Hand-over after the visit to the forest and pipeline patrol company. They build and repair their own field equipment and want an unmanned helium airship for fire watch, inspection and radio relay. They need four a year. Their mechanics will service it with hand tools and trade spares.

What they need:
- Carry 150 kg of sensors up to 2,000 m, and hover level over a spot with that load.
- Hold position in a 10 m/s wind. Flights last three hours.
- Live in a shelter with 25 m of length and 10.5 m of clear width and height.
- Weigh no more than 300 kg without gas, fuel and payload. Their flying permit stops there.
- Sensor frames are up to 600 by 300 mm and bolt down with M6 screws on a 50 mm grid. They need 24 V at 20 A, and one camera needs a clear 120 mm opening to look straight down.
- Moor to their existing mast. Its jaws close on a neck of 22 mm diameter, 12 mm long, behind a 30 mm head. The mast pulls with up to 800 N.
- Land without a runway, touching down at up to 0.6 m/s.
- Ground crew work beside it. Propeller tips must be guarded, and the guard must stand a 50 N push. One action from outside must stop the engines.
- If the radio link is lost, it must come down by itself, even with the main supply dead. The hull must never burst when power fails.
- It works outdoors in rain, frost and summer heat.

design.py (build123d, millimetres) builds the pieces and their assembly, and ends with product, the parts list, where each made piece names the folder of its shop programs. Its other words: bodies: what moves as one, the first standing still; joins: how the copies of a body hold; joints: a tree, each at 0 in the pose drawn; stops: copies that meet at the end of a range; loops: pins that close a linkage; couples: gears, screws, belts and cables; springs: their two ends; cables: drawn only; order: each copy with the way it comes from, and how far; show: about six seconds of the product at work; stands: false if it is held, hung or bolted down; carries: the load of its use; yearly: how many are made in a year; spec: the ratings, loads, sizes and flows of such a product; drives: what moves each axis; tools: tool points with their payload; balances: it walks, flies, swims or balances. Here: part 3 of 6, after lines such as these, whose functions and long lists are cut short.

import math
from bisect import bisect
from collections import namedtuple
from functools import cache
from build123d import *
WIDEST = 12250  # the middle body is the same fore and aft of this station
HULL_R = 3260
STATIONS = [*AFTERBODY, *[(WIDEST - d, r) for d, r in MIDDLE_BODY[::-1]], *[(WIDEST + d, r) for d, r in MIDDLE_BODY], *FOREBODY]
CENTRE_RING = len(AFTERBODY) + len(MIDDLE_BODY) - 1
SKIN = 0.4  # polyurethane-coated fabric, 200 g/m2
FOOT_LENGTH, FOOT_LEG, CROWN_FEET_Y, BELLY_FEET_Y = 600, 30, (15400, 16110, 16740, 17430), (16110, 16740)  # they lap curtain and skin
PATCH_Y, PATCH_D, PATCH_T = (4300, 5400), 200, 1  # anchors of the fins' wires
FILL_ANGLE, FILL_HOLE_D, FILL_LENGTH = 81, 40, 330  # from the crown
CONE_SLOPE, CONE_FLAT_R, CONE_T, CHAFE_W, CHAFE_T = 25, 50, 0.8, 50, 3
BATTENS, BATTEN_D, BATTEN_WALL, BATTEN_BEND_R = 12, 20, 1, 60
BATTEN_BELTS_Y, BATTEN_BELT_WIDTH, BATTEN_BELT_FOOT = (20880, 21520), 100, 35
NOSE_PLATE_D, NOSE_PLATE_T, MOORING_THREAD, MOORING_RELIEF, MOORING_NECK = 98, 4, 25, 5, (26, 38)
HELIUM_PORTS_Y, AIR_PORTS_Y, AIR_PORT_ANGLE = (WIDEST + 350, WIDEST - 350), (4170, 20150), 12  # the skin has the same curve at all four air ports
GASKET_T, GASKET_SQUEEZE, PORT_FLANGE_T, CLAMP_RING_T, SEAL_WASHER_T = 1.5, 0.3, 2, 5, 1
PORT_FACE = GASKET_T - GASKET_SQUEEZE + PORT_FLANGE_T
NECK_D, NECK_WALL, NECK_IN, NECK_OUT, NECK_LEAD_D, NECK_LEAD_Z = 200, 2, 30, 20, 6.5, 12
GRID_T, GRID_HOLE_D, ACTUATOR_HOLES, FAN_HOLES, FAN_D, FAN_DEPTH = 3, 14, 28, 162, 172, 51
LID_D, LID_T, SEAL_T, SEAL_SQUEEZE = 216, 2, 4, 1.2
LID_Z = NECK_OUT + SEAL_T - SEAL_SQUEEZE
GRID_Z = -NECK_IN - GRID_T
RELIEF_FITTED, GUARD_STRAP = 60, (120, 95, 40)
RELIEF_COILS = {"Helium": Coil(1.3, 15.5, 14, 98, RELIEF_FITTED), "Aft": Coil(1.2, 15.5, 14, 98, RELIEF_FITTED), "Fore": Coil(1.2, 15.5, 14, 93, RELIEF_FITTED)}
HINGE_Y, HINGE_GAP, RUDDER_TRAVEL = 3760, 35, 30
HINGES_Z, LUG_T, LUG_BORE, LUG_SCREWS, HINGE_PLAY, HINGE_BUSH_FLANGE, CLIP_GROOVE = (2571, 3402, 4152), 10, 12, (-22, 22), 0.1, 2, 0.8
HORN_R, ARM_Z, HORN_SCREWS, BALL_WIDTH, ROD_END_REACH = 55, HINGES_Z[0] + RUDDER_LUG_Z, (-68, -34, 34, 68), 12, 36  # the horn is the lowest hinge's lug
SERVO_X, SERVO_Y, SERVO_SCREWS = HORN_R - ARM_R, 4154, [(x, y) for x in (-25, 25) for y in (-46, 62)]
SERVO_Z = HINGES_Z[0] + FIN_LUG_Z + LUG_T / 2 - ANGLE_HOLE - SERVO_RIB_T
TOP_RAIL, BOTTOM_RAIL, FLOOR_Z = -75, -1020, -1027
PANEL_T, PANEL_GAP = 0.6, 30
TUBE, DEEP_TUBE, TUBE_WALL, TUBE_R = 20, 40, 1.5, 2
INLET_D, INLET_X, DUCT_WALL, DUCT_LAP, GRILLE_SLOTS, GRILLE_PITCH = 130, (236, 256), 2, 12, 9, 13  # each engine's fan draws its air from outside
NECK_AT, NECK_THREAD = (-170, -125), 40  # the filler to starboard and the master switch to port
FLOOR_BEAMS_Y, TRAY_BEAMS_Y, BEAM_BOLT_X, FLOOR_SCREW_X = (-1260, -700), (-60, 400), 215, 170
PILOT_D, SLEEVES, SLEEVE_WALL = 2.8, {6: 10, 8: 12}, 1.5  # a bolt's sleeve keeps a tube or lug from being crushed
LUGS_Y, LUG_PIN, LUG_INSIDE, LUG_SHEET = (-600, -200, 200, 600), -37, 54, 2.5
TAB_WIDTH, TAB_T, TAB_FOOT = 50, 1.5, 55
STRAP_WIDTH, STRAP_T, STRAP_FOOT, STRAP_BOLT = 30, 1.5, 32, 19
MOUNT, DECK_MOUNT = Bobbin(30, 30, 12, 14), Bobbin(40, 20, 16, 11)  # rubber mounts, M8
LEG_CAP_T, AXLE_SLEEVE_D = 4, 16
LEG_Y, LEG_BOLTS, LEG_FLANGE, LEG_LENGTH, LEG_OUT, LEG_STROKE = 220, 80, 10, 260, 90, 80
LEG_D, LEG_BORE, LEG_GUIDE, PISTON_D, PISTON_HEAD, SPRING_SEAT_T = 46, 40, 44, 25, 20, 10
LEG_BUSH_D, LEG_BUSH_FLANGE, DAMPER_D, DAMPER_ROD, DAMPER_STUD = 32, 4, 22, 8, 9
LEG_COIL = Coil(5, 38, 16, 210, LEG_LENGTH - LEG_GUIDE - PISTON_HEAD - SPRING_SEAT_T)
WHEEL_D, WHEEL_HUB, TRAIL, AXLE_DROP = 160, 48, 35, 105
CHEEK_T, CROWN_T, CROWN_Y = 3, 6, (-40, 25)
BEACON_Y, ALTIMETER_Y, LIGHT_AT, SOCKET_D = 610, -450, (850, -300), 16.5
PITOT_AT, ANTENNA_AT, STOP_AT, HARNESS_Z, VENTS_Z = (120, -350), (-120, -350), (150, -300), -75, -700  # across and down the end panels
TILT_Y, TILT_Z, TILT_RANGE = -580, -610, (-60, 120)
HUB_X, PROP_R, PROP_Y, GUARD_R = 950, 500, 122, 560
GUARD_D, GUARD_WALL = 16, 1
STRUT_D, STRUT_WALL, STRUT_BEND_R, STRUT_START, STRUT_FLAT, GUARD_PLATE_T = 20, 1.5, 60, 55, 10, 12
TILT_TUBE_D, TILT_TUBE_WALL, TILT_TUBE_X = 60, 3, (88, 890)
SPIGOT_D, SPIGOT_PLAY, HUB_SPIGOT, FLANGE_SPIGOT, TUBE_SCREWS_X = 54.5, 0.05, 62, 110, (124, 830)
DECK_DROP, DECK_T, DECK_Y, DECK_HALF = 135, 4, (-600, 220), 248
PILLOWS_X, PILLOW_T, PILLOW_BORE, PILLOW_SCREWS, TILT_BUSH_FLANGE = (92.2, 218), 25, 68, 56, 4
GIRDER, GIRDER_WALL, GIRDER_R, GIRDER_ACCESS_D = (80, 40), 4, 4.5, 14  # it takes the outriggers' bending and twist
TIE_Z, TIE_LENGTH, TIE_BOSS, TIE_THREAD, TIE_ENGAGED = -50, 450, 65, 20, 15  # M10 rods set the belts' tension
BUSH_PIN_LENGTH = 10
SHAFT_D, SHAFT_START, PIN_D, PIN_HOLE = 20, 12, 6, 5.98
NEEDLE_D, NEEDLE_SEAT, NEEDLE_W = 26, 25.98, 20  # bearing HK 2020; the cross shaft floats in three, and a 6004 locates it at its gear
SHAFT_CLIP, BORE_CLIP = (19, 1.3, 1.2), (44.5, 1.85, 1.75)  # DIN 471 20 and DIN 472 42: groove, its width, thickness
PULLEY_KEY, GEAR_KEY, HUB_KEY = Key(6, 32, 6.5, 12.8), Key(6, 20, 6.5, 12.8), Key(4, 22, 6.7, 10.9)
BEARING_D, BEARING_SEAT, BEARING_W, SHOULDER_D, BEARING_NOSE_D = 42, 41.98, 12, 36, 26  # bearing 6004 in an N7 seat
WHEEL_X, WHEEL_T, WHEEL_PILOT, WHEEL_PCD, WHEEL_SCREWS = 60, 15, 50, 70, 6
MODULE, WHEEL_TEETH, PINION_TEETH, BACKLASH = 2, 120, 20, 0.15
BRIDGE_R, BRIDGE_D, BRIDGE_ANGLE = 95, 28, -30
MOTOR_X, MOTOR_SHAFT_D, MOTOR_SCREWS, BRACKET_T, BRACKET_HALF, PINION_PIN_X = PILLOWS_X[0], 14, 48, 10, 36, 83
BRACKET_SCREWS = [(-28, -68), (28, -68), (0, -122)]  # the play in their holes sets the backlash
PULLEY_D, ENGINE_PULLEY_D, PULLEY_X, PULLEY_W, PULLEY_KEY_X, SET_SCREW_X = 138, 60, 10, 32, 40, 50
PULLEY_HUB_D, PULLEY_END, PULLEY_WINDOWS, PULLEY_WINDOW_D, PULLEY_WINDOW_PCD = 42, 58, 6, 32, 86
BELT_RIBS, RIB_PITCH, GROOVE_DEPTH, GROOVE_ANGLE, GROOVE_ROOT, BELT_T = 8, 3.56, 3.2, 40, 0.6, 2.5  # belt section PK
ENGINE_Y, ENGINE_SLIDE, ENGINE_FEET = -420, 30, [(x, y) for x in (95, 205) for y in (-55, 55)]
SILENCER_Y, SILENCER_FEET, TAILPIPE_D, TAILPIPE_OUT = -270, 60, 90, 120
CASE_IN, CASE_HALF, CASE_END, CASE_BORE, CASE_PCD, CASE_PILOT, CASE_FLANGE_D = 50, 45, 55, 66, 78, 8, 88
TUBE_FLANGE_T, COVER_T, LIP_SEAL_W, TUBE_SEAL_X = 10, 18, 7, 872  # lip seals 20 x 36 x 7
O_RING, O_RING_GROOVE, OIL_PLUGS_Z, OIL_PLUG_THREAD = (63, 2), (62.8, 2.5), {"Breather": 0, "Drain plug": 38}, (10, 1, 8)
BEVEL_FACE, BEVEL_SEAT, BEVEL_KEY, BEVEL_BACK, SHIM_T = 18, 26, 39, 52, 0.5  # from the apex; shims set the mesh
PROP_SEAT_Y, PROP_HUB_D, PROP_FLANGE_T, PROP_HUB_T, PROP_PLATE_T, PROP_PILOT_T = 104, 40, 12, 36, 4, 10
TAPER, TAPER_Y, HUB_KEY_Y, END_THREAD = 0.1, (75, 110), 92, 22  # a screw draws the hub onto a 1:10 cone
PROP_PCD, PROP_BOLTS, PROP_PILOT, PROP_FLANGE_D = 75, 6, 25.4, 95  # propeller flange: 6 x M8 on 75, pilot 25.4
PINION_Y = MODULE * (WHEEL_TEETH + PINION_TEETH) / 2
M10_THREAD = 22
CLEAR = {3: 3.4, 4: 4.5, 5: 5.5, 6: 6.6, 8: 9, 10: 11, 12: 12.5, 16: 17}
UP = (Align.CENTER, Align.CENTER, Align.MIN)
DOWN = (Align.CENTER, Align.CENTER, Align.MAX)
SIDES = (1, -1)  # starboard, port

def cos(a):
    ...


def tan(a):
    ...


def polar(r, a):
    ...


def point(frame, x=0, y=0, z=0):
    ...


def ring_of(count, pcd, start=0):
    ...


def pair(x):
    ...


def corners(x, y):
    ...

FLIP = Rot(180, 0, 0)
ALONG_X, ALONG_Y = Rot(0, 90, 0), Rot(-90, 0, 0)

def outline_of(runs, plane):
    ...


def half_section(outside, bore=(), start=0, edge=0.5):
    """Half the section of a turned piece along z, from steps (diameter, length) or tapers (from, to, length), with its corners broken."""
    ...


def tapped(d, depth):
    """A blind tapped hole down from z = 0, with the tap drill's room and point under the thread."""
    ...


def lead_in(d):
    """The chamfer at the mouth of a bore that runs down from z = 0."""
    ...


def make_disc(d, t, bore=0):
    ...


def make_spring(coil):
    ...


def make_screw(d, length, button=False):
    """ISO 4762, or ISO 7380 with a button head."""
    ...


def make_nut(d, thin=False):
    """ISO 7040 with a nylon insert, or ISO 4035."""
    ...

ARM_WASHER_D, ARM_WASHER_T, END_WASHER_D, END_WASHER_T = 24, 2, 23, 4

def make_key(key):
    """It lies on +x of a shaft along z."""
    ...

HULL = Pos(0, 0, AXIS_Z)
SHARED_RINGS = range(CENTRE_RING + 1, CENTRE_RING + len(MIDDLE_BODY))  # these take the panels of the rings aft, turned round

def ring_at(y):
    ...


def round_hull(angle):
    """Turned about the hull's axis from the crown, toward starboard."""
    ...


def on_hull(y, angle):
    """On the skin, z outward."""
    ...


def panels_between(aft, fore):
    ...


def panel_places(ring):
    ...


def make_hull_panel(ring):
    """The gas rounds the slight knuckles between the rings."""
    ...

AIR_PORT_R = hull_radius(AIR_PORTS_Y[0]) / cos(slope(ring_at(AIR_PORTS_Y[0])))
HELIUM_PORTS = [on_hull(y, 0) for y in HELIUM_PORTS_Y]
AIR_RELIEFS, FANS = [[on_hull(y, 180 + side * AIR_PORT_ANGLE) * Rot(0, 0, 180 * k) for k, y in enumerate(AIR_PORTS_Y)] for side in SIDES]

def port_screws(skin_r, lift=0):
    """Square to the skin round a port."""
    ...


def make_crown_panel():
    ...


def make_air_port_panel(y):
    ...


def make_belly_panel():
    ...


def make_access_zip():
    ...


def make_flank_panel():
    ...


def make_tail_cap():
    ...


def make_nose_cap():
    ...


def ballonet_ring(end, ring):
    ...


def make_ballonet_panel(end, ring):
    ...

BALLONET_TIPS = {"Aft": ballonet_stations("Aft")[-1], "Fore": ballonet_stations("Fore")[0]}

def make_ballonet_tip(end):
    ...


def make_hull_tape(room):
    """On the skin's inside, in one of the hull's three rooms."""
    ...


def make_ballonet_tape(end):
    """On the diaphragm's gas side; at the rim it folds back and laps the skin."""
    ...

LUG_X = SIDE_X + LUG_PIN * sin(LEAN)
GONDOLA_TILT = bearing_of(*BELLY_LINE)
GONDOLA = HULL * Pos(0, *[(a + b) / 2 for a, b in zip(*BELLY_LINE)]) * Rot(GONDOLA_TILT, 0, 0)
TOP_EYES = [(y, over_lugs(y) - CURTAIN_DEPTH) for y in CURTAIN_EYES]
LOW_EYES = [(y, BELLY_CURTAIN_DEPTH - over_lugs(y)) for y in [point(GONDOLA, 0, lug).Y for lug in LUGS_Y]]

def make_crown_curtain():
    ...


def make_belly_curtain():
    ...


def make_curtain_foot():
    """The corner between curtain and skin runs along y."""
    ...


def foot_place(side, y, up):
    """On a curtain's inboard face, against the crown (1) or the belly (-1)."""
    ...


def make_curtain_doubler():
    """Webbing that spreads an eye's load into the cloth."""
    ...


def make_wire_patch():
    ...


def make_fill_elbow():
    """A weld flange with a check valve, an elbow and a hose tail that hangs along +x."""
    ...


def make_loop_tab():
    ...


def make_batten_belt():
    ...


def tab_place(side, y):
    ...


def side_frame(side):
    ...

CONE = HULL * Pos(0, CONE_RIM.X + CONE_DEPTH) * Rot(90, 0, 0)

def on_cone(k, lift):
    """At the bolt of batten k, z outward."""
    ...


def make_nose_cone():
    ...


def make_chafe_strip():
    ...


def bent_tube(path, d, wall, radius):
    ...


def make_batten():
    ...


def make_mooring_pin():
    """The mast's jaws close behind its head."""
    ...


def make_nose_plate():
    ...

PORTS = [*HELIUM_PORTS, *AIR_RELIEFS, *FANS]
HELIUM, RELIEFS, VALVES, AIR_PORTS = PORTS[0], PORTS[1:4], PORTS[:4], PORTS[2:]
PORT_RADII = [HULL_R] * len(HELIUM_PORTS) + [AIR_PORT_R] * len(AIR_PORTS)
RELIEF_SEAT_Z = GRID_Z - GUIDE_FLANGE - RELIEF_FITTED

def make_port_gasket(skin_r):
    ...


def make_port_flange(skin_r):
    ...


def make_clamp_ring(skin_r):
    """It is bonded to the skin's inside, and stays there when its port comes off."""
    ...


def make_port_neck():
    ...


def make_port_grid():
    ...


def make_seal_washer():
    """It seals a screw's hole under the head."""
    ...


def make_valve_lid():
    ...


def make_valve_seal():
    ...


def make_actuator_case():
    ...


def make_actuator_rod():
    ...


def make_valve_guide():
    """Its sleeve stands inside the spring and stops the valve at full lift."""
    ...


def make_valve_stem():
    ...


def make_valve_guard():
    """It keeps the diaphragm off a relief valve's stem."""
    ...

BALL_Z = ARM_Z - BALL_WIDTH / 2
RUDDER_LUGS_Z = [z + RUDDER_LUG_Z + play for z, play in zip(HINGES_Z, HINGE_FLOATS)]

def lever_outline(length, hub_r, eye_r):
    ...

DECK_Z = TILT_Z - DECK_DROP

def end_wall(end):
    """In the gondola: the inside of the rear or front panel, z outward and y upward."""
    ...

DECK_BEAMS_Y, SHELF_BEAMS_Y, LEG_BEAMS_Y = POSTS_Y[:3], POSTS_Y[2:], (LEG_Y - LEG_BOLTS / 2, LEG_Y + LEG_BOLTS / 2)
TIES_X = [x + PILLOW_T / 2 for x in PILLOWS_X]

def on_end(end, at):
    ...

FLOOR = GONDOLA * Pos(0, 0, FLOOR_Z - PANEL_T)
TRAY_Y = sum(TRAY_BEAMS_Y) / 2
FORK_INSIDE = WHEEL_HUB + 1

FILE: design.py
def leg_plate(thickness, bore=0):
    with BuildPart() as plate:
        with BuildSketch():
            RectangleRounded(LEG_BOLTS + 24, LEG_BOLTS + 24, 12)
        extrude(amount=thickness)
        if bore:
            Hole(bore / 2)
        with Locations(*corners(LEG_BOLTS, LEG_BOLTS)):
            Hole(CLEAR[6] / 2)
    return plate.part


def make_leg_flange():
    return leg_plate(LEG_FLANGE, LEG_D + 0.2)


def make_leg_cap():
    """It takes the spring's push to the two beams."""
    return leg_plate(LEG_CAP_T)


def make_axle_sleeve():
    return make_disc(AXLE_SLEEVE_D, FORK_INSIDE, AXLE_SLEEVE_D - 2 * SLEEVE_WALL)


def make_spring_seat():
    with BuildPart() as seat:
        revolve(half_section([(LEG_BORE - 0.2, SPRING_SEAT_T)], start=-SPRING_SEAT_T))
        Hole(4)
    return seat.part


DAMPER_LENGTH = LEG_COIL.fitted - LEG_STROKE


def make_damper_case():
    """It hangs on its stud inside the spring, and stops the piston."""
    with BuildPart() as case:
        revolve(half_section([(DAMPER_D, DAMPER_LENGTH), (8, DAMPER_STUD)], [(DAMPER_ROD + 0.1, DAMPER_LENGTH - 4), (0, DAMPER_STUD + 4)], start=-DAMPER_LENGTH))
    return case.part


def make_damper_rod():
    with BuildPart() as rod:
        revolve(half_section([(DAMPER_ROD, DAMPER_STUD + LEG_STROKE + 20)], start=-DAMPER_STUD))
    return rod.part


def make_leg_piston():
    with BuildPart() as piston:
        revolve(half_section([(PISTON_D, LEG_OUT + LEG_GUIDE), (LEG_BORE - 0.3, PISTON_HEAD)]))
        with Locations(FLIP):
            add(tapped(10, M10_THREAD), mode=Mode.SUBTRACT)
        with Locations((0, 0, LEG_OUT + LEG_GUIDE + PISTON_HEAD)):
            add(tapped(8, DAMPER_STUD + 2), mode=Mode.SUBTRACT)
    return piston.part


def make_fork_crown():
    with BuildPart() as crown:
        with BuildSketch():
            with Locations((0, sum(CROWN_Y) / 2)):
                Rectangle(FORK_INSIDE, CROWN_Y[1] - CROWN_Y[0])
        extrude(amount=CROWN_T)
        Hole(CLEAR[10] / 2)
    return crown.part


@cache
def make_fork_cheek():
    """It stands on its head here."""
    with BuildPart() as cheek:
        with BuildSketch(Plane.YZ):
            with BuildLine():
                eye = CenterArc((-TRAIL, AXLE_DROP), 18, 50, 150)
                Polyline(eye @ 1, (CROWN_Y[0], 25), (CROWN_Y[0], 0), (CROWN_Y[1], 0), (CROWN_Y[1], 25), eye @ 0)
            make_face()
            with Locations((-TRAIL, AXLE_DROP)):
                Circle(CLEAR[12] / 2, mode=Mode.SUBTRACT)
        extrude(amount=CHEEK_T / 2, both=True)
    return cheek.part


def make_landing_wheel():
    with BuildPart() as wheel:
        with BuildSketch(Plane.XZ):
            with Locations((WHEEL_D / 2 - 20, 0)):
                RectangleRounded(40, 42, 16)
            with Locations((32, 0)):
                Rectangle(38, 10)
            with Locations((AXLE_SLEEVE_D / 2 + 5.1, 0)):
                Rectangle(10, WHEEL_HUB)
        revolve()
    return wheel.part


# ================================================================ engine deck, outriggers and propellers
DRIVE = GONDOLA * Pos(0, TILT_Y, TILT_Z)
DECK = DRIVE * Pos(0, 0, -DECK_DROP)
DECK_BOLTS = [(x, y - TILT_Y) for y in DECK_BEAMS_Y for x in pair(BEAM_BOLT_X)]
PILLOW_BOLTS = [(side * (x + PILLOW_T / 2), y) for side in SIDES for x in PILLOWS_X for y in pair(PILLOW_SCREWS / 2)]
ENGINE_BOLTS = [(side * x, ENGINE_Y + y) for side in SIDES for x, y in ENGINE_FEET]
SILENCER_BOLTS = [(x, SILENCER_Y) for x in pair(SILENCER_FEET)]
TIE_HOLES = [Pos(x, side * TIE_BOSS, TIE_Z) * Rot(-90 * side, 0, 0) for x in TIES_X for side in SIDES]
EXHAUST_X = 150
HUB_END = TILT_TUBE_X[0] + HUB_SPIGOT
CASE_FACE = HUB_X - CASE_IN
SHAFT_END, LOCATING_X = HUB_X - BEVEL_SEAT - 0.5, HUB_X - BEVEL_BACK - BEARING_W
FLANGE_START = TILT_TUBE_X[1] - FLANGE_SPIGOT
NEEDLES_X = (WHEEL_X, HUB_END - NEEDLE_W, FLANGE_START)
SHAFT_KEYS = [(PULLEY_KEY, PULLEY_KEY_X), (GEAR_KEY, HUB_X - BEVEL_KEY)]
PROP_KEYS = [(GEAR_KEY, -BEVEL_KEY), (HUB_KEY, HUB_KEY_Y)]
COVER_FACE = CASE_END + COVER_T
HUB_HOLES, CASE_SCREWS = ring_of(WHEEL_SCREWS, WHEEL_PCD, 90 + BRIDGE_ANGLE), ring_of(4, CASE_PCD, 45)
GUARD_Y = -COVER_FACE - GUARD_PLATE_T / 2


def outboard(side):
    """On the tilt axis, z outboard and y forward."""
    return DRIVE * Rot(0, 90 * side, 0)


def pod(side):
    """In the middle of a gearbox, x outboard and y along the thrust."""
    return DRIVE * Rot(-GONDOLA_TILT, 0, 0) * Pos(side * HUB_X, 0) * Rot(0, 90 - 90 * side, 0)


def thrust_axis(side):
    return pod(side) * ALONG_Y


def tube_axis(side):
    """On the tilt axis, z outboard, clocked with the gearbox."""
    return pod(side) * Pos(-HUB_X, 0) * ALONG_X


def wheel_axis(side):
    """On the tilt axis, z outboard and x toward the bridge."""
    return tube_axis(side) * Rot(0, 0, 90 + side * BRIDGE_ANGLE)


def engine_axis(side):
    return DRIVE * Pos(0, ENGINE_Y) * Rot(0, 0, 90 - 90 * side)


def cross_pin(z, length):
    return Pos(0, -length / 2, z) * ALONG_Y


def round_tube(x, d):
    """On a diameter d at x along a tilt tube, z outward."""
    return [place * Pos(0, 0, x) * ALONG_X for place in ring_of(4, d, 45)]


def keyway(key, start, end):
    """Through a hub."""
    with BuildPart() as slot:
        with Locations((0, 0, start)):
            Box(key.roof, key.width, end - start, align=(Align.MIN, Align.CENTER, Align.MIN))
    return slot.part


def o_ring_groove(middle):
    return Pos(0, 0, middle - O_RING_GROOVE[1] / 2) * make_disc(CASE_BORE + 2, O_RING_GROOVE[1], O_RING_GROOVE[0])


def make_engine_deck():
    with BuildPart() as deck:
        with BuildSketch():
            with Locations((0, sum(DECK_Y) / 2)):
                RectangleRounded(2 * DECK_HALF, DECK_Y[1] - DECK_Y[0], 15)
            for places, d in ((SILENCER_BOLTS, CLEAR[6]), (DECK_BOLTS + PILLOW_BOLTS, CLEAR[8])):
                with Locations(*places):
                    Circle(d / 2, mode=Mode.SUBTRACT)
            with Locations(*ENGINE_BOLTS):  # the engines slide aft to tighten the belts
                SlotCenterToCenter(ENGINE_SLIDE, CLEAR[8], rotation=90, mode=Mode.SUBTRACT)
            with Locations((0, ENGINE_Y), (0, 0)):
                RectangleRounded(130, 170, 25, mode=Mode.SUBTRACT)
            with Locations(*[(x, SILENCER_Y + 15) for x in pair(EXHAUST_X)]):
                RectangleRounded(130, 150, 25, mode=Mode.SUBTRACT)
            with Locations(*[(x, ENGINE_Y) for x in pair(EXHAUST_X)], *[(x, 0) for x in pair(168)]):
                RectangleRounded(64, 150, 25, mode=Mode.SUBTRACT)
        extrude(amount=DECK_T)
    return deck.part


def make_deck_girder():
    """A box tube along z; its screws go in through the larger holes."""
    with BuildPart() as girder:
        with BuildSketch():
            RectangleRounded(*GIRDER[::-1], GIRDER_R)
            RectangleRounded(*[size - 2 * GIRDER_WALL for size in GIRDER[::-1]], GIRDER_R - GIRDER_WALL, mode=Mode.SUBTRACT)
        extrude(amount=DECK_HALF, both=True)
        for side, d in zip(SIDES, (GIRDER_ACCESS_D, CLEAR[8])):
            with Locations(*girder_holes(side)):
                Hole(d / 2, GIRDER_WALL + 1)
    return girder.part


def girder_holes(side):
    return [Pos(side * GIRDER[1] / 2, y, x) * Rot(0, 90 * side, 0) for x, y in PILLOW_BOLTS]


PILLOW_R, PILLOW_WINDOW, PILLOW_THREAD = 42, (-92, 40), 18
TIE_HOLE, BUSH_PIN_HOLE = Pos(PILLOW_R, TIE_Z, PILLOW_T / 2) * ALONG_X, Pos(0, PILLOW_R, PILLOW_T / 2) * ALONG_Y
PILLOW_HOLES = [Pos(x, -DECK_DROP, PILLOW_T / 2) * Rot(90, 0, 0) for x in pair(PILLOW_SCREWS / 2)]


@cache
def make_pillow_block():
    with BuildPart() as block:
        with BuildSketch():
            with BuildLine():
                crown = CenterArc((0, 0), PILLOW_R, 0, 180)
                Polyline(crown @ 1, (-PILLOW_R, -DECK_DROP), (PILLOW_R, -DECK_DROP), crown @ 0)
            make_face()
            with Locations((0, PILLOW_WINDOW[0])):
                Circle(PILLOW_WINDOW[1] / 2, mode=Mode.SUBTRACT)
        extrude(amount=PILLOW_T)
        Hole(PILLOW_BORE / 2)
        with Locations((0, 0, PILLOW_T)):
            add(lead_in(PILLOW_BORE), mode=Mode.SUBTRACT)
        with Locations(*PILLOW_HOLES):
            add(tapped(8, PILLOW_THREAD), mode=Mode.SUBTRACT)
        with Locations(*BRACKET_SCREWS):
            Hole(CLEAR[8] / 2)
        with Locations(TIE_HOLE):
            Hole(CLEAR[10] / 2)
        with Locations(BUSH_PIN_HOLE):
            Hole(PIN_HOLE / 2, BUSH_PIN_LENGTH)
    return block.part


def pillow_place(side, x):
    """Its chamfered face is inboard."""
    return DRIVE * Location(Plane((side * (x + PILLOW_T), 0, 0), x_dir=(0, -side, 0), z_dir=(-side, 0, 0)))


@cache
def make_tilt_bush():
    with BuildPart() as bush:
        revolve(half_section([(78, TILT_BUSH_FLANGE), (PILLOW_BORE + 0.08, PILLOW_T)], [(TILT_TUBE_D + 0.35, TILT_BUSH_FLANGE + PILLOW_T)], start=-TILT_BUSH_FLANGE))
        with Locations(Pos(0, 0, PILLOW_T / 2) * ALONG_X):  # a pin keeps it when frost has shrunk it
            Hole(PIN_D / 2 + 0.25)
    return bush.part


TILT_TUBE_BORE = TILT_TUBE_D - 2 * TILT_TUBE_WALL
TUBE_SEATS, TUBE_SCREW_HOLE = (HUB_SPIGOT + 1, FLANGE_SPIGOT + 1), 6.2
HUB_BORE, FLANGE_BORE = 22, 34


@cache
def make_tilt_tube():
    """Its ends are bored for the hub and the flange, which come off again to change a bush."""
    length = TILT_TUBE_X[1] - TILT_TUBE_X[0]
    with BuildPart() as tube:
        revolve(half_section([(TILT_TUBE_D, length)], [(SPIGOT_D + 1, SPIGOT_D, 0.5), (SPIGOT_D, TUBE_SEATS[0] - 0.5), (TILT_TUBE_BORE, length - sum(TUBE_SEATS)),
                                                       (SPIGOT_D, TUBE_SEATS[1] - 0.5), (SPIGOT_D, SPIGOT_D + 1, 0.5)], start=TILT_TUBE_X[0], edge=0))
        with Locations(*[place for x in TUBE_SCREWS_X for place in round_tube(x, TILT_TUBE_D)]):
            Hole(TUBE_SCREW_HOLE / 2, 2 * TILT_TUBE_WALL)
    return tube.part


@cache
def make_tube_hub():
    """The inner end of a tilt tube: it carries the wheel or the arm, and two bearings, which keep the shaft from whirling."""
    flange = TILT_TUBE_X[0] - WHEEL_X - WHEEL_T
    with BuildPart() as hub:
        revolve(half_section([(WHEEL_PILOT - 0.05, WHEEL_T), (86, flange), (SPIGOT_D - SPIGOT_PLAY, HUB_SPIGOT)],
                             [(NEEDLE_SEAT, NEEDLE_W), (HUB_BORE, HUB_END - WHEEL_X - 2 * NEEDLE_W), (NEEDLE_SEAT, NEEDLE_W)], start=WHEEL_X))
        with Locations(*[place * Pos(0, 0, TILT_TUBE_X[0]) for place in HUB_HOLES]):
            Hole(3, flange)
        with Locations(*round_tube(TUBE_SCREWS_X[0], SPIGOT_D)):
            Hole(3, SPIGOT_D / 2 - 5)
    return hub.part


@cache
def make_tube_flange():
    """The outer end of a tilt tube: it carries the gearbox, the shaft's seal, and the two bearings that hold its gear in mesh."""
    with BuildPart() as flange:
        revolve(half_section([(SPIGOT_D - SPIGOT_PLAY, FLANGE_SPIGOT), (CASE_FLANGE_D, TUBE_FLANGE_T), (CASE_BORE - 0.05, CASE_PILOT)],
                             [(NEEDLE_SEAT, NEEDLE_W), (FLANGE_BORE, TUBE_SEAL_X - FLANGE_START - NEEDLE_W), (SHOULDER_D, LOCATING_X - TUBE_SEAL_X),
                              (BEARING_SEAT, CASE_FACE + CASE_PILOT - LOCATING_X)], start=FLANGE_START))
        add(o_ring_groove(CASE_FACE + CASE_PILOT / 2), mode=Mode.SUBTRACT)
        with Locations((0, 0, LOCATING_X + BEARING_W)):
            Cylinder(BORE_CLIP[0] / 2, BORE_CLIP[1], align=UP, mode=Mode.SUBTRACT)
        with Locations(*[place * Pos(0, 0, CASE_FACE) for place in CASE_SCREWS]):
            Hole(CLEAR[5] / 2, TUBE_FLANGE_T)
        with Locations(*round_tube(TUBE_SCREWS_X[1], SPIGOT_D)):
            Hole(3, SPIGOT_D / 2 - 5)
    return flange.part


@cache
def make_cross_shaft():
    with BuildPart() as shaft:
        with Locations((0, 0, SHAFT_START)):
            Cylinder(SHAFT_D / 2, SHAFT_END - SHAFT_START, align=UP)
        chamfer(shaft.edges().filter_by(GeomType.CIRCLE), 1)
        with Locations((0, 0, LOCATING_X - SHAFT_CLIP[1])):
            add(make_disc(SHAFT_D + 2, SHAFT_CLIP[1], SHAFT_CLIP[0]), mode=Mode.SUBTRACT)
        add([Pos(0, 0, x) * make_key(key) for key, x in SHAFT_KEYS], mode=Mode.SUBTRACT)
        with Locations((0, 0, SHAFT_END)):
            add(tapped(8, END_THREAD), mode=Mode.SUBTRACT)
    return shaft.part

def gear_outline(teeth):
    """Involute teeth, 20 degrees, the first one on +x."""
    pitch = MODULE * teeth / 2
    base, root, tip = pitch * cos(20), pitch - 1.25 * MODULE, pitch + MODULE
    involute = lambda r: math.degrees(math.tan(a := math.acos(min(1, base / r))) - a)
    half = lambda r: math.degrees((math.pi * MODULE / 2 - BACKLASH) / 2 / pitch) + involute(pitch) - involute(r)
    radii, runs = (max(root, base), pitch, tip), []
    for k in range(teeth):
        at = 360 * k / teeth
        rising, falling = [[polar(r, at + side * half(r)) for r in radii] for side in (-1, 1)]
        feet = [polar(root, at + a) for a in (-half(root), half(root), 360 / teeth - half(root))]
        runs += [rising, (rising[2], falling[2]), falling, feet[1:]]
        runs += [(feet[0], rising[0]), (feet[1], falling[0])] if base > root else []
    return outline_of(runs, Plane.XY)


WHEEL_WINDOWS, WHEEL_WINDOW_D, WHEEL_WINDOW_PCD = 6, 56, 152
WHEEL_HOLES = ring_of(WHEEL_SCREWS, WHEEL_PCD)


def make_tilt_wheel():
    with BuildPart() as wheel:
        extrude(gear_outline(WHEEL_TEETH), WHEEL_T)
        Hole(WHEEL_PILOT / 2)
        with Locations((0, 0, WHEEL_T)):
            add(lead_in(WHEEL_PILOT), mode=Mode.SUBTRACT)
        with Locations(*WHEEL_HOLES):
            Hole(CLEAR[6] / 2)
        with Locations((BRIDGE_R, 0)):
            Hole(CLEAR[10] / 2)
        with Locations(*ring_of(WHEEL_WINDOWS, WHEEL_WINDOW_PCD, 180 / WHEEL_WINDOWS)):
            Hole(WHEEL_WINDOW_D / 2)
    return wheel.part


ARM_RADII = (43, 18)


def make_tilt_arm():
    with BuildPart() as arm:
        extrude(lever_outline(BRIDGE_R, *ARM_RADII), WHEEL_T)
        Hole(WHEEL_PILOT / 2)
        with Locations((0, 0, WHEEL_T)):
            add(lead_in(WHEEL_PILOT), mode=Mode.SUBTRACT)
        with Locations(*WHEEL_HOLES):
            Hole(CLEAR[6] / 2)
        with Locations((BRIDGE_R, 0)):
            Hole(CLEAR[10] / 2)
    return arm.part


def make_tilt_bridge():
    with BuildPart() as bridge:
        revolve(half_section([(BRIDGE_D, 2 * WHEEL_X)], start=-WHEEL_X))
        with Locations(Pos(0, 0, WHEEL_X), Pos(0, 0, -WHEEL_X) * FLIP):
            add(tapped(10, M10_THREAD), mode=Mode.SUBTRACT)
    return bridge.part


PINION = DRIVE * Pos(0, PINION_Y) * ALONG_X
PINION_PHASE = Rot(0, 0, 180 / PINION_TEETH - 90 - (BRIDGE_ANGLE - GONDOLA_TILT) * WHEEL_TEETH / PINION_TEETH % (360 / PINION_TEETH))
PINION_X, PINION_W, PINION_HUB_D, PINION_END = WHEEL_X - 1, WHEEL_T + 2, 28, MOTOR_X - 3


def make_pinion_blank():
    with BuildPart() as blank:
        revolve(half_section([(MODULE * (PINION_TEETH + 2), PINION_W), (PINION_HUB_D, PINION_END - PINION_X - PINION_W)], [(MOTOR_SHAFT_D, PINION_END - PINION_X)], start=PINION_X))
    return blank.part


def make_tilt_pinion():
    with BuildPart() as pinion:
        add(make_pinion_blank())
        with BuildSketch(Plane.XY.offset(PINION_X)):
            Circle(MODULE * PINION_TEETH)
            add(gear_outline(PINION_TEETH), mode=Mode.SUBTRACT)
        extrude(amount=PINION_W, mode=Mode.SUBTRACT)
        with Locations(Pos(0, 0, PINION_PIN_X) * ALONG_Y):
            Hole(PIN_HOLE / 2)
    return pinion.part


BRACKET_MOTOR_HOLES = [(PINION_Y + y, z) for y, z in corners(MOTOR_SCREWS, MOTOR_SCREWS)]


def make_motor_bracket():
    """A plate on the starboard inner pillow block; the pinion goes through its eye."""
    foot, fore = 1 - DECK_DROP, PINION_Y + BRACKET_HALF
    with BuildPart() as bracket:
        with BuildSketch():
            Polygon((-PILLOW_R, foot), (PILLOW_R, foot), (fore, -BRACKET_HALF), (fore, BRACKET_HALF), (PINION_Y - BRACKET_HALF, BRACKET_HALF), (50, TIE_Z), (-PILLOW_R, TIE_Z), align=None)
            with Locations((PINION_Y, 0)):
                Circle(MODULE * (PINION_TEETH + 3) / 2, mode=Mode.SUBTRACT)
            with Locations((76, -64)):
                Circle(18, mode=Mode.SUBTRACT)
        extrude(amount=BRACKET_T)
        for places, d in ((BRACKET_MOTOR_HOLES, CLEAR[5]), (BRACKET_SCREWS, 8)):
            with Locations(*places):
                Hole(d / 2)
    return bracket.part


def make_tilt_motor():
    """Worm gearbox, motor and encoder; the output is on z, its face at the origin."""
    with BuildPart() as motor:
        with BuildSketch():
            RectangleRounded(72, 72, 10)
        extrude(amount=56)
        with Locations(Pos(-22, 30, 28) * ALONG_Y):
            Cylinder(27, 130, align=UP)
        with Locations((0, 0, 56)):
            Cylinder(18, 14, align=UP)
        Cylinder(MOTOR_SHAFT_D / 2 + 0.05, 50, align=UP, mode=Mode.SUBTRACT)
        with Locations(*corners(MOTOR_SCREWS, MOTOR_SCREWS)):
            Cylinder(2.5, 12, align=UP, mode=Mode.SUBTRACT)
    return motor.part


def make_tilt_motor_shaft():
    with BuildPart() as shaft:
        revolve(half_section([(MOTOR_SHAFT_D, MOTOR_X + 49.9 - PINION_X)], start=PINION_X))
        with Locations(Pos(0, 0, PINION_PIN_X) * ALONG_Y):
            Hole(PIN_HOLE / 2)
    return shaft.part


GROOVES_X = [PULLEY_X + PULLEY_W / 2 + (k - (BELT_RIBS - 1) / 2) * RIB_PITCH for k in range(BELT_RIBS)]
SET_SCREW, PULLEY_HOLES = Pos(PULLEY_HUB_D / 2, 0, SET_SCREW_X) * ALONG_X, ring_of(PULLEY_WINDOWS, PULLEY_WINDOW_PCD, 180 / PULLEY_WINDOWS)


def pulley(d):
    mouth = GROOVE_ROOT / 2 + GROOVE_DEPTH * tan(GROOVE_ANGLE / 2)
    with BuildPart() as part:
        revolve(half_section([(d, PULLEY_W), (PULLEY_HUB_D, PULLEY_END - PULLEY_X - PULLEY_W)], [(SHAFT_D, PULLEY_END - PULLEY_X)], start=PULLEY_X))
        with BuildSketch(Plane.XZ):
            with Locations(*[(d / 2, x) for x in GROOVES_X]):
                Polygon((0, mouth), (-GROOVE_DEPTH, GROOVE_ROOT / 2), (-GROOVE_DEPTH, -GROOVE_ROOT / 2), (0, -mouth), (1, -mouth), (1, mouth), align=None)
        revolve(mode=Mode.SUBTRACT)
        add(keyway(PULLEY_KEY, PULLEY_X, PULLEY_END), mode=Mode.SUBTRACT)
        with Locations(SET_SCREW):
            Hole(3, PULLEY_HUB_D / 2 - PULLEY_KEY.roof)
    return part.part


@cache
def make_shaft_pulley():
    with BuildPart() as part:
        add(pulley(PULLEY_D))
        with Locations(*PULLEY_HOLES):
            Hole(PULLEY_WINDOW_D / 2)
    return part.part


@cache
def make_engine_pulley():
    return pulley(ENGINE_PULLEY_D)


def belt_outline(grow):
    spread = math.degrees(math.acos((PULLEY_D - ENGINE_PULLEY_D) / 2 / -ENGINE_Y))
    large = [polar(PULLEY_D / 2 + grow, a) for a in (spread - 90, 90, 270 - spread)]
    small = [Vector(0, ENGINE_Y) + polar(ENGINE_PULLEY_D / 2 + grow, a - 90) for a in (-spread, 0, spread)]
    return outline_of([large, (large[2], small[0]), small, (small[2], large[0])], Plane.XY)


@cache
def make_belt():
    with BuildPart() as belt:
        extrude(belt_outline(BELT_T), BELT_RIBS * RIB_PITCH / 2, both=True)
        extrude(belt_outline(0), BELT_RIBS * RIB_PITCH / 2, both=True, mode=Mode.SUBTRACT)
    return belt.part


ENGINE_SOLE, SOLE_T = -DECK_DROP, 18
THROTTLE_AT, THROTTLE_BORE, THROTTLE_SCREWS, BUTTERFLY_Z = (135, 0, 85), 26, 48, 24


@cache
def make_engine():
    """A fan-cooled flat twin with its starter-generator; the crankshaft lies along x."""
    with BuildPart() as engine:
        with Locations(Pos(72, 0) * ALONG_X):
            Cylinder(28, 20, align=UP)
        with Locations(Pos(90, 0) * ALONG_X):
            Cylinder(55, 100, align=UP)
        with Locations(Pos(190, 0) * ALONG_X):
            Cylinder(72, INLET_X[0] - 190, align=UP)
            Cylinder(INLET_D / 2, INLET_X[1] - 190, align=UP)
        for side in SIDES:
            with Locations(Pos(136 + 4 * side, 20 * side) * Rot(-90 * side, 0, 0)):
                Cylinder(34, 148, align=UP)
                Cylinder(9, 180, align=UP)
                with Locations(*[(0, 0, z) for z in range(56, 146, 12)]):
                    Box(92, 80, 3, align=UP)
        with Locations((150, 0, ENGINE_SOLE)):
            Box(140, 140, SOLE_T, align=UP)
            Box(60, 30, 90, align=UP)
        with Locations(*TIE_HOLES):  # mounting bosses
            Cylinder(12, TIE_BOSS, align=DOWN)
            Cylinder(5, TIE_THREAD, align=DOWN, mode=Mode.SUBTRACT)
        with Locations(THROTTLE_AT):  # intake with its fuel injector
            Box(60, 44, 65, align=DOWN)
            Cylinder(THROTTLE_BORE / 2, 45, align=DOWN, mode=Mode.SUBTRACT)
        with Locations(*[(x, y, ENGINE_SOLE) for x, y in ENGINE_FEET]):
            Cylinder(4, SOLE_T, align=UP, mode=Mode.SUBTRACT)
        with Locations(*[Pos(THROTTLE_AT) * place for place in ring_of(2, THROTTLE_SCREWS)]):
            Cylinder(2, 10, align=DOWN, mode=Mode.SUBTRACT)
        with Locations(Pos(72, 0) * ALONG_X):
            Cylinder(SHAFT_D / 2 + 0.05, 150, align=UP, mode=Mode.SUBTRACT)
    return engine.part


@cache
def make_tie_rod():
    with BuildPart() as rod:
        Cylinder(5, TIE_LENGTH, align=DOWN)
    return rod.part


@cache
def make_crankshaft():
    with BuildPart() as shaft:
        revolve(half_section([(SHAFT_D, 209.9)], start=SHAFT_START))
        with Locations((0, 0, PULLEY_KEY_X)):
            add(make_key(PULLEY_KEY), mode=Mode.SUBTRACT)
    return shaft.part


@cache
def make_throttle_body():
    """With its air filter on top, and its servo on the spindle, which lies along y."""
    with BuildPart() as body:
        Box(60, 40, 3, align=UP)
        Cylinder(18, 44, align=UP)
        with Locations((0, 0, 44)):
            Cylinder(19, 30, align=UP)
        with Locations((0, 14, BUTTERFLY_Z)):
            Box(24, 40, 36, align=(Align.CENTER, Align.MIN, Align.CENTER))
        Cylinder(THROTTLE_BORE / 2, 70, align=UP, mode=Mode.SUBTRACT)
        with Locations(Pos(0, -16.1, BUTTERFLY_Z) * ALONG_Y):
            Cylinder(3.05, 50.2, align=UP, mode=Mode.SUBTRACT)
        with Locations(*ring_of(2, THROTTLE_SCREWS)):
            Hole(CLEAR[4] / 2)
    return body.part


@cache
def make_throttle_butterfly():
    with BuildPart() as butterfly:
        Cylinder(THROTTLE_BORE / 2 - 0.2, 1)
        with Locations(Pos(0, -16) * ALONG_Y):
            Cylinder(3, 50, align=UP)
    return butterfly.part


SILENCER_DROP, SILENCER_D, SILENCER_LENGTH = 110, 120, 400


def make_silencer():
    """One can for both engines; it hangs from z = 0."""
    tail = DECK_Z - DECK_T - FLOOR_Z + TAILPIPE_OUT
    with BuildPart() as can:
        with Locations(Pos(0, 0, -SILENCER_DROP) * ALONG_X):
            Cylinder(SILENCER_D / 2, SILENCER_LENGTH)
        with Locations((0, 0, -SILENCER_DROP)):
            Cylinder(TAILPIPE_D / 2, tail - SILENCER_DROP, align=DOWN)
            with Locations(*[(x, 0) for x in pair(EXHAUST_X)]):
                Cylinder(15, SILENCER_DROP - 25, align=UP)
        with Locations(*[(x, 0) for x, _ in SILENCER_BOLTS]):
            Cylinder(10, SILENCER_DROP, align=DOWN)
            Cylinder(3, 16, align=DOWN, mode=Mode.SUBTRACT)
        with Locations(Pos(0, 0, -SILENCER_DROP) * ALONG_X):
            Cylinder(SILENCER_D / 2 - 1, SILENCER_LENGTH - 2, mode=Mode.SUBTRACT)
        with Locations((0, 0, -SILENCER_DROP)):
            Cylinder(TAILPIPE_D / 2 - 1, tail, align=DOWN, mode=Mode.SUBTRACT)
    return can.part


CASE_THREAD, CASE_EDGE_R, CASE_SIDE_BORE = 16, 8, 44
CASE_FACES = [Pos(0, 0, CASE_END), Pos(0, 0, -CASE_END) * FLIP, Pos(-CASE_IN, 0) * Rot(0, -90, 0)]
OIL_PLUGS = {name: Pos(CASE_HALF, 0, z) * ALONG_X for name, z in OIL_PLUGS_Z.items()}


@cache
def make_gearbox_housing():
    """The propeller shaft runs along z; the tilt tube comes from -x. It holds 70 ml of gear oil 75W-90, so that the breather, on the tilt axis, stays above it at every tilt."""
    with BuildPart() as housing:
        with BuildSketch() as outline:
            with Locations(((CASE_HALF - CASE_IN) / 2, 0)):
                Rectangle(CASE_IN + CASE_HALF, 2 * CASE_HALF)
            fillet(outline.vertices().group_by(Axis.X)[-1], CASE_EDGE_R)
        extrude(amount=CASE_END, both=True)
        Hole(CASE_BORE / 2)
        with Locations(CASE_FACES[2]):
            Cylinder(CASE_BORE / 2, CASE_SIDE_BORE, align=DOWN, mode=Mode.SUBTRACT)
        with Locations(*CASE_FACES):
            add(lead_in(CASE_BORE), mode=Mode.SUBTRACT)
            with Locations(*CASE_SCREWS):
                add(tapped(5, CASE_THREAD), mode=Mode.SUBTRACT)
        with Locations(*OIL_PLUGS.values()):
            Hole(OIL_PLUG_THREAD[0] / 2, CASE_HALF / 2)
    return housing.part


@cache
def make_bearing_cover():
    start = CASE_END - CASE_PILOT
    seat = BEVEL_BACK + BEARING_W - start
    with BuildPart() as cover:
        revolve(half_section([(CASE_BORE - 0.05, CASE_PILOT), (CASE_FLANGE_D, COVER_T)], [(BEARING_SEAT, seat), (SHOULDER_D, CASE_PILOT + COVER_T - seat)], start=start))
        add(o_ring_groove(CASE_END - CASE_PILOT / 2), mode=Mode.SUBTRACT)
        with Locations(*CASE_SCREWS):
            Hole(CLEAR[5] / 2)
    return cover.part


@cache
def make_bevel_gear():
    back = BEVEL_BACK - SHIM_T
    with BuildPart() as gear:
        revolve(half_section([(35.4, 59.4, 12), (59.4, 52, 4), (36, back - BEVEL_FACE - 19), (BEARING_NOSE_D, 3)], [(END_WASHER_D + 4, BEVEL_SEAT - BEVEL_FACE), (SHAFT_D, back - BEVEL_SEAT)], start=BEVEL_FACE))
        add(keyway(GEAR_KEY, BEVEL_SEAT, back), mode=Mode.SUBTRACT)
    return gear.part


def taper_d(y):
    return SHAFT_D - TAPER * (y - TAPER_Y[0])


@cache
def make_propeller_shaft():
    rear = BEVEL_BACK + BEARING_W
    with BuildPart() as shaft:
        revolve(half_section([(SHAFT_D, rear - BEVEL_SEAT), (25, BEVEL_SEAT + BEVEL_BACK), (SHAFT_D, TAPER_Y[0] - BEVEL_BACK), (SHAFT_D, taper_d(TAPER_Y[1]), TAPER_Y[1] - TAPER_Y[0])], start=-rear))
        add([Pos(0, 0, y) * make_key(key) for key, y in PROP_KEYS], mode=Mode.SUBTRACT)
        with Locations((0, 0, TAPER_Y[1])):
            add(tapped(8, END_THREAD), mode=Mode.SUBTRACT)
    return shaft.part


HUB_FACE = PROP_SEAT_Y + PROP_PILOT_T


@cache
def make_propeller_hub():
    start = TAPER_Y[0] + 1
    with BuildPart() as hub:
        revolve(half_section([(PROP_HUB_D, PROP_SEAT_Y - PROP_FLANGE_T - start), (PROP_FLANGE_D, PROP_FLANGE_T), (PROP_PILOT - 0.05, PROP_PILOT_T)], [(taper_d(start), taper_d(HUB_FACE), HUB_FACE - start)], start=start))
        add(keyway(HUB_KEY, start, HUB_FACE), mode=Mode.SUBTRACT)
        with Locations(*ring_of(PROP_BOLTS, PROP_PCD)):
            Hole(4)
    return hub.part


PROP_PITCH = 900  # takes 11 kW at 3000 rpm, and pulls about 350 N
BLADE = [(44, 40, 28, 38), (110, 74, 20, 42), (200, 92, 13, None), (320, 80, 9, None), (430, 56, 6, None), (PROP_R, 26, 3, None)]  # radius, chord, thickness, angle


@cache
def make_propeller():
    with BuildPart() as blade:
        for r, chord, thickness, angle in BLADE:
            angle = angle or math.degrees(math.atan(PROP_PITCH / (2 * math.pi * r)))
            with BuildSketch(Plane.YZ.offset(r).rotated((angle, 0, 0))):
                with BuildLine():
                    for quarter in range(4):
                        EllipticalCenterArc((0, 0), chord / 2, thickness / 2, start_angle=90 * quarter, arc_size=90)
                make_face()
        loft()
    with BuildPart() as propeller:
        Cylinder(50, PROP_HUB_T)
        with PolarLocations(0, 2, 90):
            add(blade.part)
        Hole(PROP_PILOT / 2)
        with Locations(*ring_of(PROP_BOLTS, PROP_PCD)):
            Hole(4.2)
    return propeller.part


@cache
def make_propeller_plate():
    with BuildPart() as plate:
        add(make_disc(PROP_FLANGE_D, PROP_PLATE_T, 30))
        with Locations(*ring_of(PROP_BOLTS, PROP_PCD)):
            Hole(4.2)
    return plate.part


@cache
def make_guard_plate():
    """It closes the rear cover and holds the guard's struts."""
    with BuildPart() as plate:
        with BuildSketch():
            Circle(CASE_FLANGE_D / 2 + 4)
            with Locations(*ring_of(4, 2 * STRUT_START, 45)):
                RectangleRounded(70, STRUT_D + 20, 4)
            with Locations(*ring_of(4, 2 * STRUT_START, 45)):
                Rectangle(50, STRUT_D + 0.2, align=(Align.MIN, Align.CENTER), mode=Mode.SUBTRACT)
        extrude(amount=GUARD_PLATE_T / 2, both=True)
        with Locations(*CASE_SCREWS):
            Hole(CLEAR[5] / 2)
    return plate.part


STRUT_PATH = [(STRUT_START, 0, 0), (GUARD_R, 0, 0), (GUARD_R, 0, PROP_Y - GUARD_Y - GUARD_D / 2)]


@cache
def make_guard_strut():
    """Its end is pressed flat, and lies along the ring for a fillet weld on each side."""
    tip, run_out = Pos(STRUT_PATH[-1]), 1.2 * STRUT_D
    flat_end = (math.pi * (STRUT_D - STRUT_WALL) / 2 + STRUT_WALL, 2 * STRUT_WALL)
    with BuildPart() as strut:
        add(bent_tube([*STRUT_PATH[:-1], point(tip, z=-STRUT_FLAT - run_out)], STRUT_D, STRUT_WALL, STRUT_BEND_R))
        for wall, mode in ((0, Mode.ADD), (STRUT_WALL, Mode.SUBTRACT)):
            with BuildSketch(tip * Pos(0, 0, -STRUT_FLAT - run_out)):
                Circle(STRUT_D / 2 - wall)
            with BuildSketch(tip * Pos(0, 0, -STRUT_FLAT)):
                Rectangle(*[max(0.1, size - 2 * wall) for size in flat_end], rotation=90)
            loft(mode=mode)
        with BuildSketch(tip):
            Rectangle(*flat_end, rotation=90)
        extrude(amount=-STRUT_FLAT)
    return strut.part


@cache
def make_guard_ring():
    with BuildPart() as ring:
        with BuildSketch(Plane.XZ):
            with Locations((GUARD_R, 0)):
                Circle(GUARD_D / 2)
                Circle(GUARD_D / 2 - GUARD_WALL, mode=Mode.SUBTRACT)
        revolve()
    return ring.part


# ================================================================ places
def each(frames, places):
    return [frame * place for frame in frames for place in places]


def flat(points, z=0, turn=Pos()):
    return [Pos(x, y, z) * turn for x, y in points]


def both_faces(x):
    return [Pos(side * x, 0) for side in SIDES]


def at_ports(ports, z, turn=Pos()):
    return [port * Pos(0, 0, z) * turn for port in ports]


def hull_ring(ring):
    return [place * make_hull_panel(2 * CENTRE_RING - ring if ring in SHARED_RINGS else ring) for place in panel_places(ring)]


def ballonet(end, ring):
    aft, fore = ballonet_ring(end, ring)
    return [round_hull(360 * k / panels_between(aft, fore)) * Pos(0, aft[0]) * make_ballonet_panel(end, ring) for k in range(panels_between(aft, fore))]


def but_belly(panels):
    return panels[:4] + panels[5:]


def round_ports(lift):
    return [port * screw for port, skin_r in zip(PORTS, PORT_RADII) for screw in port_screws(skin_r, lift)]


CENTRE_PANELS = panel_places(CENTRE_RING)
QUARTERS = [round_hull(90 * k) for k in range(4)]
AIR_RINGS = [ring_at(y) for y in AIR_PORTS_Y]
FEET = [(side, y, up) for up, ys in ((1, CROWN_FEET_Y), (-1, BELLY_FEET_Y)) for side in SIDES for y in ys]
PATCHES = [on_hull(y, 45 + 90 * k) for k in range(4) for y in PATCH_Y]
BATTEN_BELTS = [(y, 360 * k / BATTENS) for k in range(BATTENS) for y in BATTEN_BELTS_Y]
HINGES = [Pos(0, HINGE_Y, z) for z in HINGES_Z]
SERVO, ARM = Pos(SERVO_X, SERVO_Y, SERVO_Z), Pos(SERVO_X, SERVO_Y, ARM_Z)
BALLS = [Pos(HORN_R, HINGE_Y, BALL_Z), Pos(HORN_R, SERVO_Y, BALL_Z) * Rot(0, 0, 180)]
RUDDER_HINGES = [Pos(0, HINGE_Y, z) for z in RUDDER_LUGS_Z]
SIDE_FRAMES = [side_frame(side) for side in SIDES]
SIDE_WALLS = [side_frame(side) * Pos(side * (TUBE + PANEL_T) / 2, 0) for side in SIDES]
LUGS = each(SIDE_FRAMES, [Pos(0, y, LUG_PIN) for y in LUGS_Y])
TUBES, WHEELS, THRUSTS = ([axis(side) for side in SIDES] for axis in (tube_axis, wheel_axis, thrust_axis))
ENGINES = [engine_axis(side) for side in SIDES]
CRANKS = [engine * ALONG_X for engine in ENGINES]
CASES = [pod(side) * Rot(90, 0, 0) for side in SIDES]
GUARDS = [axis * Pos(0, 0, GUARD_Y) for axis in THRUSTS]
BEARINGS = [place for tube, thrust in zip(TUBES, THRUSTS) for place in (tube * Pos(0, 0, LOCATING_X), thrust * Pos(0, 0, -BEVEL_BACK - BEARING_W), thrust * Pos(0, 0, BEVEL_BACK))]
GEARS = [[tube * Pos(0, 0, HUB_X) * FLIP, thrust * FLIP] for tube, thrust in zip(TUBES, THRUSTS)]
PULLEYS = [place for two in zip(CRANKS, TUBES) for place in two]
SHAFT_ENDS = [place for tube, thrust in zip(TUBES, THRUSTS) for place in (tube * Pos(0, 0, HUB_X - BEVEL_SEAT), thrust * Pos(0, 0, HUB_FACE))]
TUBE_SCREWS = [place for x in TUBE_SCREWS_X for place in round_tube(x, TILT_TUBE_D)]
BRACKET = DRIVE * Location(Plane.YZ.offset(MOTOR_X - BRACKET_T))
TIES = [DRIVE * Pos(side * x, 0, TIE_Z) * ALONG_Y for side in SIDES for x in TIES_X]
PAYLOAD = GONDOLA * Pos(0, TRAY_Y, FLOOR_Z + DEEP_TUBE + MOUNT.high)
DECK_FOOT, FRONT = -DECK_T - DECK_MOUNT.high, GONDOLA * end_wall("Front")
UNDER = Pos(0, 0, -TUBE) * FLIP


def on_side(side, y, v):
    return side_frame(side) * Pos(0, y, v) * Rot(0, 90 * side, 0) * Pos(0, 0, TUBE / 2 + PANEL_T)


FITTINGS = {"Beacon": [FLOOR * Pos(0, BEACON_Y) * FLIP], "Altimeter": [FLOOR * Pos(0, ALTIMETER_Y) * FLIP], "Position light": [on_side(side, *LIGHT_AT) for side in SIDES],
            "Stop button": [on_end("Rear", STOP_AT)], "Pitot tube": [on_end("Front", PITOT_AT)], "Antenna": [on_end(end, ANTENNA_AT) for end in ("Front", "Rear")]}
NECKS = [on_side(side, *NECK_AT) for side in SIDES]

if __name__ == "__main__":
    assembly = Compound(children=[
        *hull_ring(0),  # Hull panel A
        *hull_ring(1),  # Hull panel B
        *hull_ring(2),  # Hull panel C
        *hull_ring(3),  # Hull panel D
        *but_belly(hull_ring(4)),  # Hull panel E
        *hull_ring(5),  # Hull panel F
        *hull_ring(6) + hull_ring(14),  # Hull panel G
        *hull_ring(7) + hull_ring(13),  # Hull panel H
        *hull_ring(8) + hull_ring(12),  # Hull panel I
        *hull_ring(9) + hull_ring(11),  # Hull panel J
        *hull_ring(CENTRE_RING)[1::2],  # Hull panel K
        *hull_ring(15),  # Hull panel L
        *hull_ring(16),  # Hull panel M
        *hull_ring(17),  # Hull panel N
        *but_belly(hull_ring(18)),  # Hull panel O
        *hull_ring(19),  # Hull panel P
        *hull_ring(20),  # Hull panel Q
        *hull_ring(21),  # Hull panel R
        *hull_ring(22),  # Hull panel S
        *hull_ring(23),  # Hull panel T
        *hull_ring(24),  # Hull panel U
        CENTRE_PANELS[0] * make_crown_panel(),  # Crown panel-1
        CENTRE_PANELS[4] * make_belly_panel(),  # Belly panel-1
        on_hull(WIDEST, 180) * make_access_zip(),  # Access zip-1
        panel_places(AIR_RINGS[0])[4] * make_air_port_panel(AIR_PORTS_Y[0]),  # Aft port panel-1
        panel_places(AIR_RINGS[1])[4] * make_air_port_panel(AIR_PORTS_Y[1]),  # Fore port panel-1
        CENTRE_PANELS[2] * make_flank_panel(),  # Flank panel-1
        round_hull(270) * Pos(0, STATIONS[CENTRE_RING + 1][0]) * Rot(0, 0, 180) * make_flank_panel(),  # Flank panel-2
        HULL * Pos(0, STATIONS[0][0]) * Rot(90, 0, 0) * make_tail_cap(),  # Tail cap-1
        HULL * Pos(0, STATIONS[-1][0]) * ALONG_Y * make_nose_cap(),  # Nose cap-1
        *[quarter * make_hull_tape("Tail") for quarter in QUARTERS],  # Tail tape
        *[quarter * make_hull_tape("Middle") for quarter in QUARTERS],  # Middle tape
        *[quarter * make_hull_tape("Nose") for quarter in QUARTERS],  # Nose tape
        *ballonet("Aft", 0),  # Aft ballonet panel A
        *ballonet("Aft", 1),  # Aft ballonet panel B
        *ballonet("Aft", 2),  # Aft ballonet panel C
        *ballonet("Aft", 3),  # Aft ballonet panel D
        *ballonet("Aft", 4),  # Aft ballonet panel E
        *ballonet("Aft", 5),  # Aft ballonet panel F
        HULL * Pos(0, BALLONET_TIPS["Aft"][0]) * Rot(90, 0, 0) * make_ballonet_tip("Aft"),  # Aft ballonet tip-1
        *[quarter * make_ballonet_tape("Aft") for quarter in QUARTERS],  # Aft ballonet tape
        *ballonet("Fore", 0),  # Fore ballonet panel A
        *ballonet("Fore", 1),  # Fore ballonet panel B
        *ballonet("Fore", 2),  # Fore ballonet panel C
        HULL * Pos(0, BALLONET_TIPS["Fore"][0]) * ALONG_Y * make_ballonet_tip("Fore"),  # Fore ballonet tip-1
        *[quarter * make_ballonet_tape("Fore") for quarter in QUARTERS],  # Fore ballonet tape
        *[HULL * place * make_crown_curtain() for place in both_faces(LUG_X)],  # Crown curtain
        *[HULL * place * make_belly_curtain() for place in both_faces(LUG_X)],  # Belly curtain
        *[foot_place(*at) * make_curtain_foot() for at in FEET],  # Curtain foot
        *[HULL * place * Pos(0, *eye) * turn * make_curtain_doubler() for eyes, turn in ((TOP_EYES, Pos()), (LOW_EYES, FLIP)) for place in both_faces(LUG_X + (SKIN + TAB_T) / 2) for eye in eyes],  # Curtain doubler
        *[tab_place(side, y) * make_loop_tab() for side in SIDES for y in LUGS_Y],  # Loop tab
        *[place * make_wire_patch() for place in PATCHES],  # Wire patch
        *[place * Pos(0, 0, PATCH_T) * FLIP * make_loop_tab() for place in PATCHES],  # Wire loop
        on_hull(WIDEST, FILL_ANGLE) * make_fill_elbow(),  # Fill elbow-1
        on_hull(WIDEST, -FILL_ANGLE) * Rot(0, 0, 180) * make_fill_elbow(),  # Fill elbow-2

        HULL * make_chafe_strip(),  # Chafe strip-1
        CONE * make_nose_cone(),  # Nose cone-1
        CONE * Pos(0, 0, -CONE_T - NOSE_PLATE_T) * FLIP * make_mooring_pin(),  # Mooring pin-1
        *[CONE * Pos(0, 0, z) * make_nose_plate() for z in (0, -CONE_T - NOSE_PLATE_T)],  # Nose plate
        CONE * Pos(0, 0, NOSE_PLATE_T) * make_nut(16),  # Mooring nut-1
        *[round_hull(360 * k / BATTENS) * make_batten() for k in range(BATTENS)],  # Batten
        *[on_cone(k, CONE_T + BATTEN_D) * make_screw(5, 30, True) for k in range(BATTENS)],  # Batten screw
        *[on_cone(k, 0) * FLIP * make_nut(5) for k in range(BATTENS)],  # Batten nut
        *[on_hull(*at) * FLIP * make_batten_belt() for at in BATTEN_BELTS],  # Batten belt

        *[port * make_port_gasket(HULL_R) for port in HELIUM_PORTS],  # Port gasket
        *[port * make_port_flange(HULL_R) for port in HELIUM_PORTS],  # Port flange
        *[port * make_clamp_ring(HULL_R) for port in HELIUM_PORTS],  # Clamp ring
        *[port * make_port_gasket(AIR_PORT_R) for port in AIR_PORTS],  # Air port gasket
        *[port * make_port_flange(AIR_PORT_R) for port in AIR_PORTS],  # Air port flange
        *[port * make_clamp_ring(AIR_PORT_R) for port in AIR_PORTS],  # Air clamp ring
        *[port * make_port_neck() for port in PORTS],  # Port neck
        *[place * make_port_grid() for place in at_ports(PORTS, GRID_Z)],  # Port grid
        *[place * make_seal_washer() for place in round_ports(PORT_FACE)],  # Port washer
        *[place * make_screw(5, 10, True) for place in round_ports(PORT_FACE + SEAL_WASHER_T)],  # Port screw
        *[place * make_valve_lid() for place in at_ports(VALVES, LID_Z)],  # Valve lid
        *[place * make_valve_seal() for place in at_ports(VALVES, LID_Z - SEAL_T)],  # Valve seal
        *[place * make_seal_washer() for place in at_ports(VALVES, LID_Z + LID_T)],  # Lid washer
        *[place * make_screw(5, 10, True) for place in at_ports(VALVES, LID_Z + LID_T + SEAL_WASHER_T)],  # Lid screw
        HELIUM * Pos(0, 0, GRID_Z) * make_actuator_case(),  # Valve actuator-1
        HELIUM * Pos(0, 0, LID_Z) * make_actuator_rod(),  # Valve actuator rod-1
        *[HELIUM * place * Pos(0, 0, -NECK_IN) * make_screw(4, 10) for place in ring_of(2, ACTUATOR_HOLES)],  # Actuator screw
        *[place * make_valve_guide() for place in at_ports(RELIEFS, GRID_Z)],  # Valve guide
        *[place * make_valve_stem() for place in at_ports(RELIEFS, LID_Z)],  # Valve stem
        RELIEFS[0] * Pos(0, 0, RELIEF_SEAT_Z) * make_spring(RELIEF_COILS["Helium"]),  # Helium valve spring-1
        RELIEFS[1] * Pos(0, 0, RELIEF_SEAT_Z) * make_spring(RELIEF_COILS["Aft"]),  # Aft valve spring-1
        RELIEFS[2] * Pos(0, 0, RELIEF_SEAT_Z) * make_spring(RELIEF_COILS["Fore"]),  # Fore valve spring-1
        *[place * make_disc(16, 1.6, 8.4) for place in at_ports(RELIEFS, RELIEF_SEAT_Z, FLIP)],  # Valve washer
        *[place * make_nut(8) for place in at_ports(RELIEFS, RELIEF_SEAT_Z - 1.6, FLIP)],  # Valve nut
        *[place * make_valve_guard() for place in at_ports(AIR_RELIEFS, GRID_Z - GUARD_STRAP[1])],  # Valve guard

        *[place * make_screw(4, 12) for place in each(at_ports(AIR_RELIEFS, -NECK_IN), ring_of(2, FAN_HOLES))],  # Valve guard screw
        *[place * make_nut(4) for place in each(at_ports(AIR_RELIEFS, GRID_Z - STRAP_T, FLIP), ring_of(2, FAN_HOLES))],  # Valve guard nut
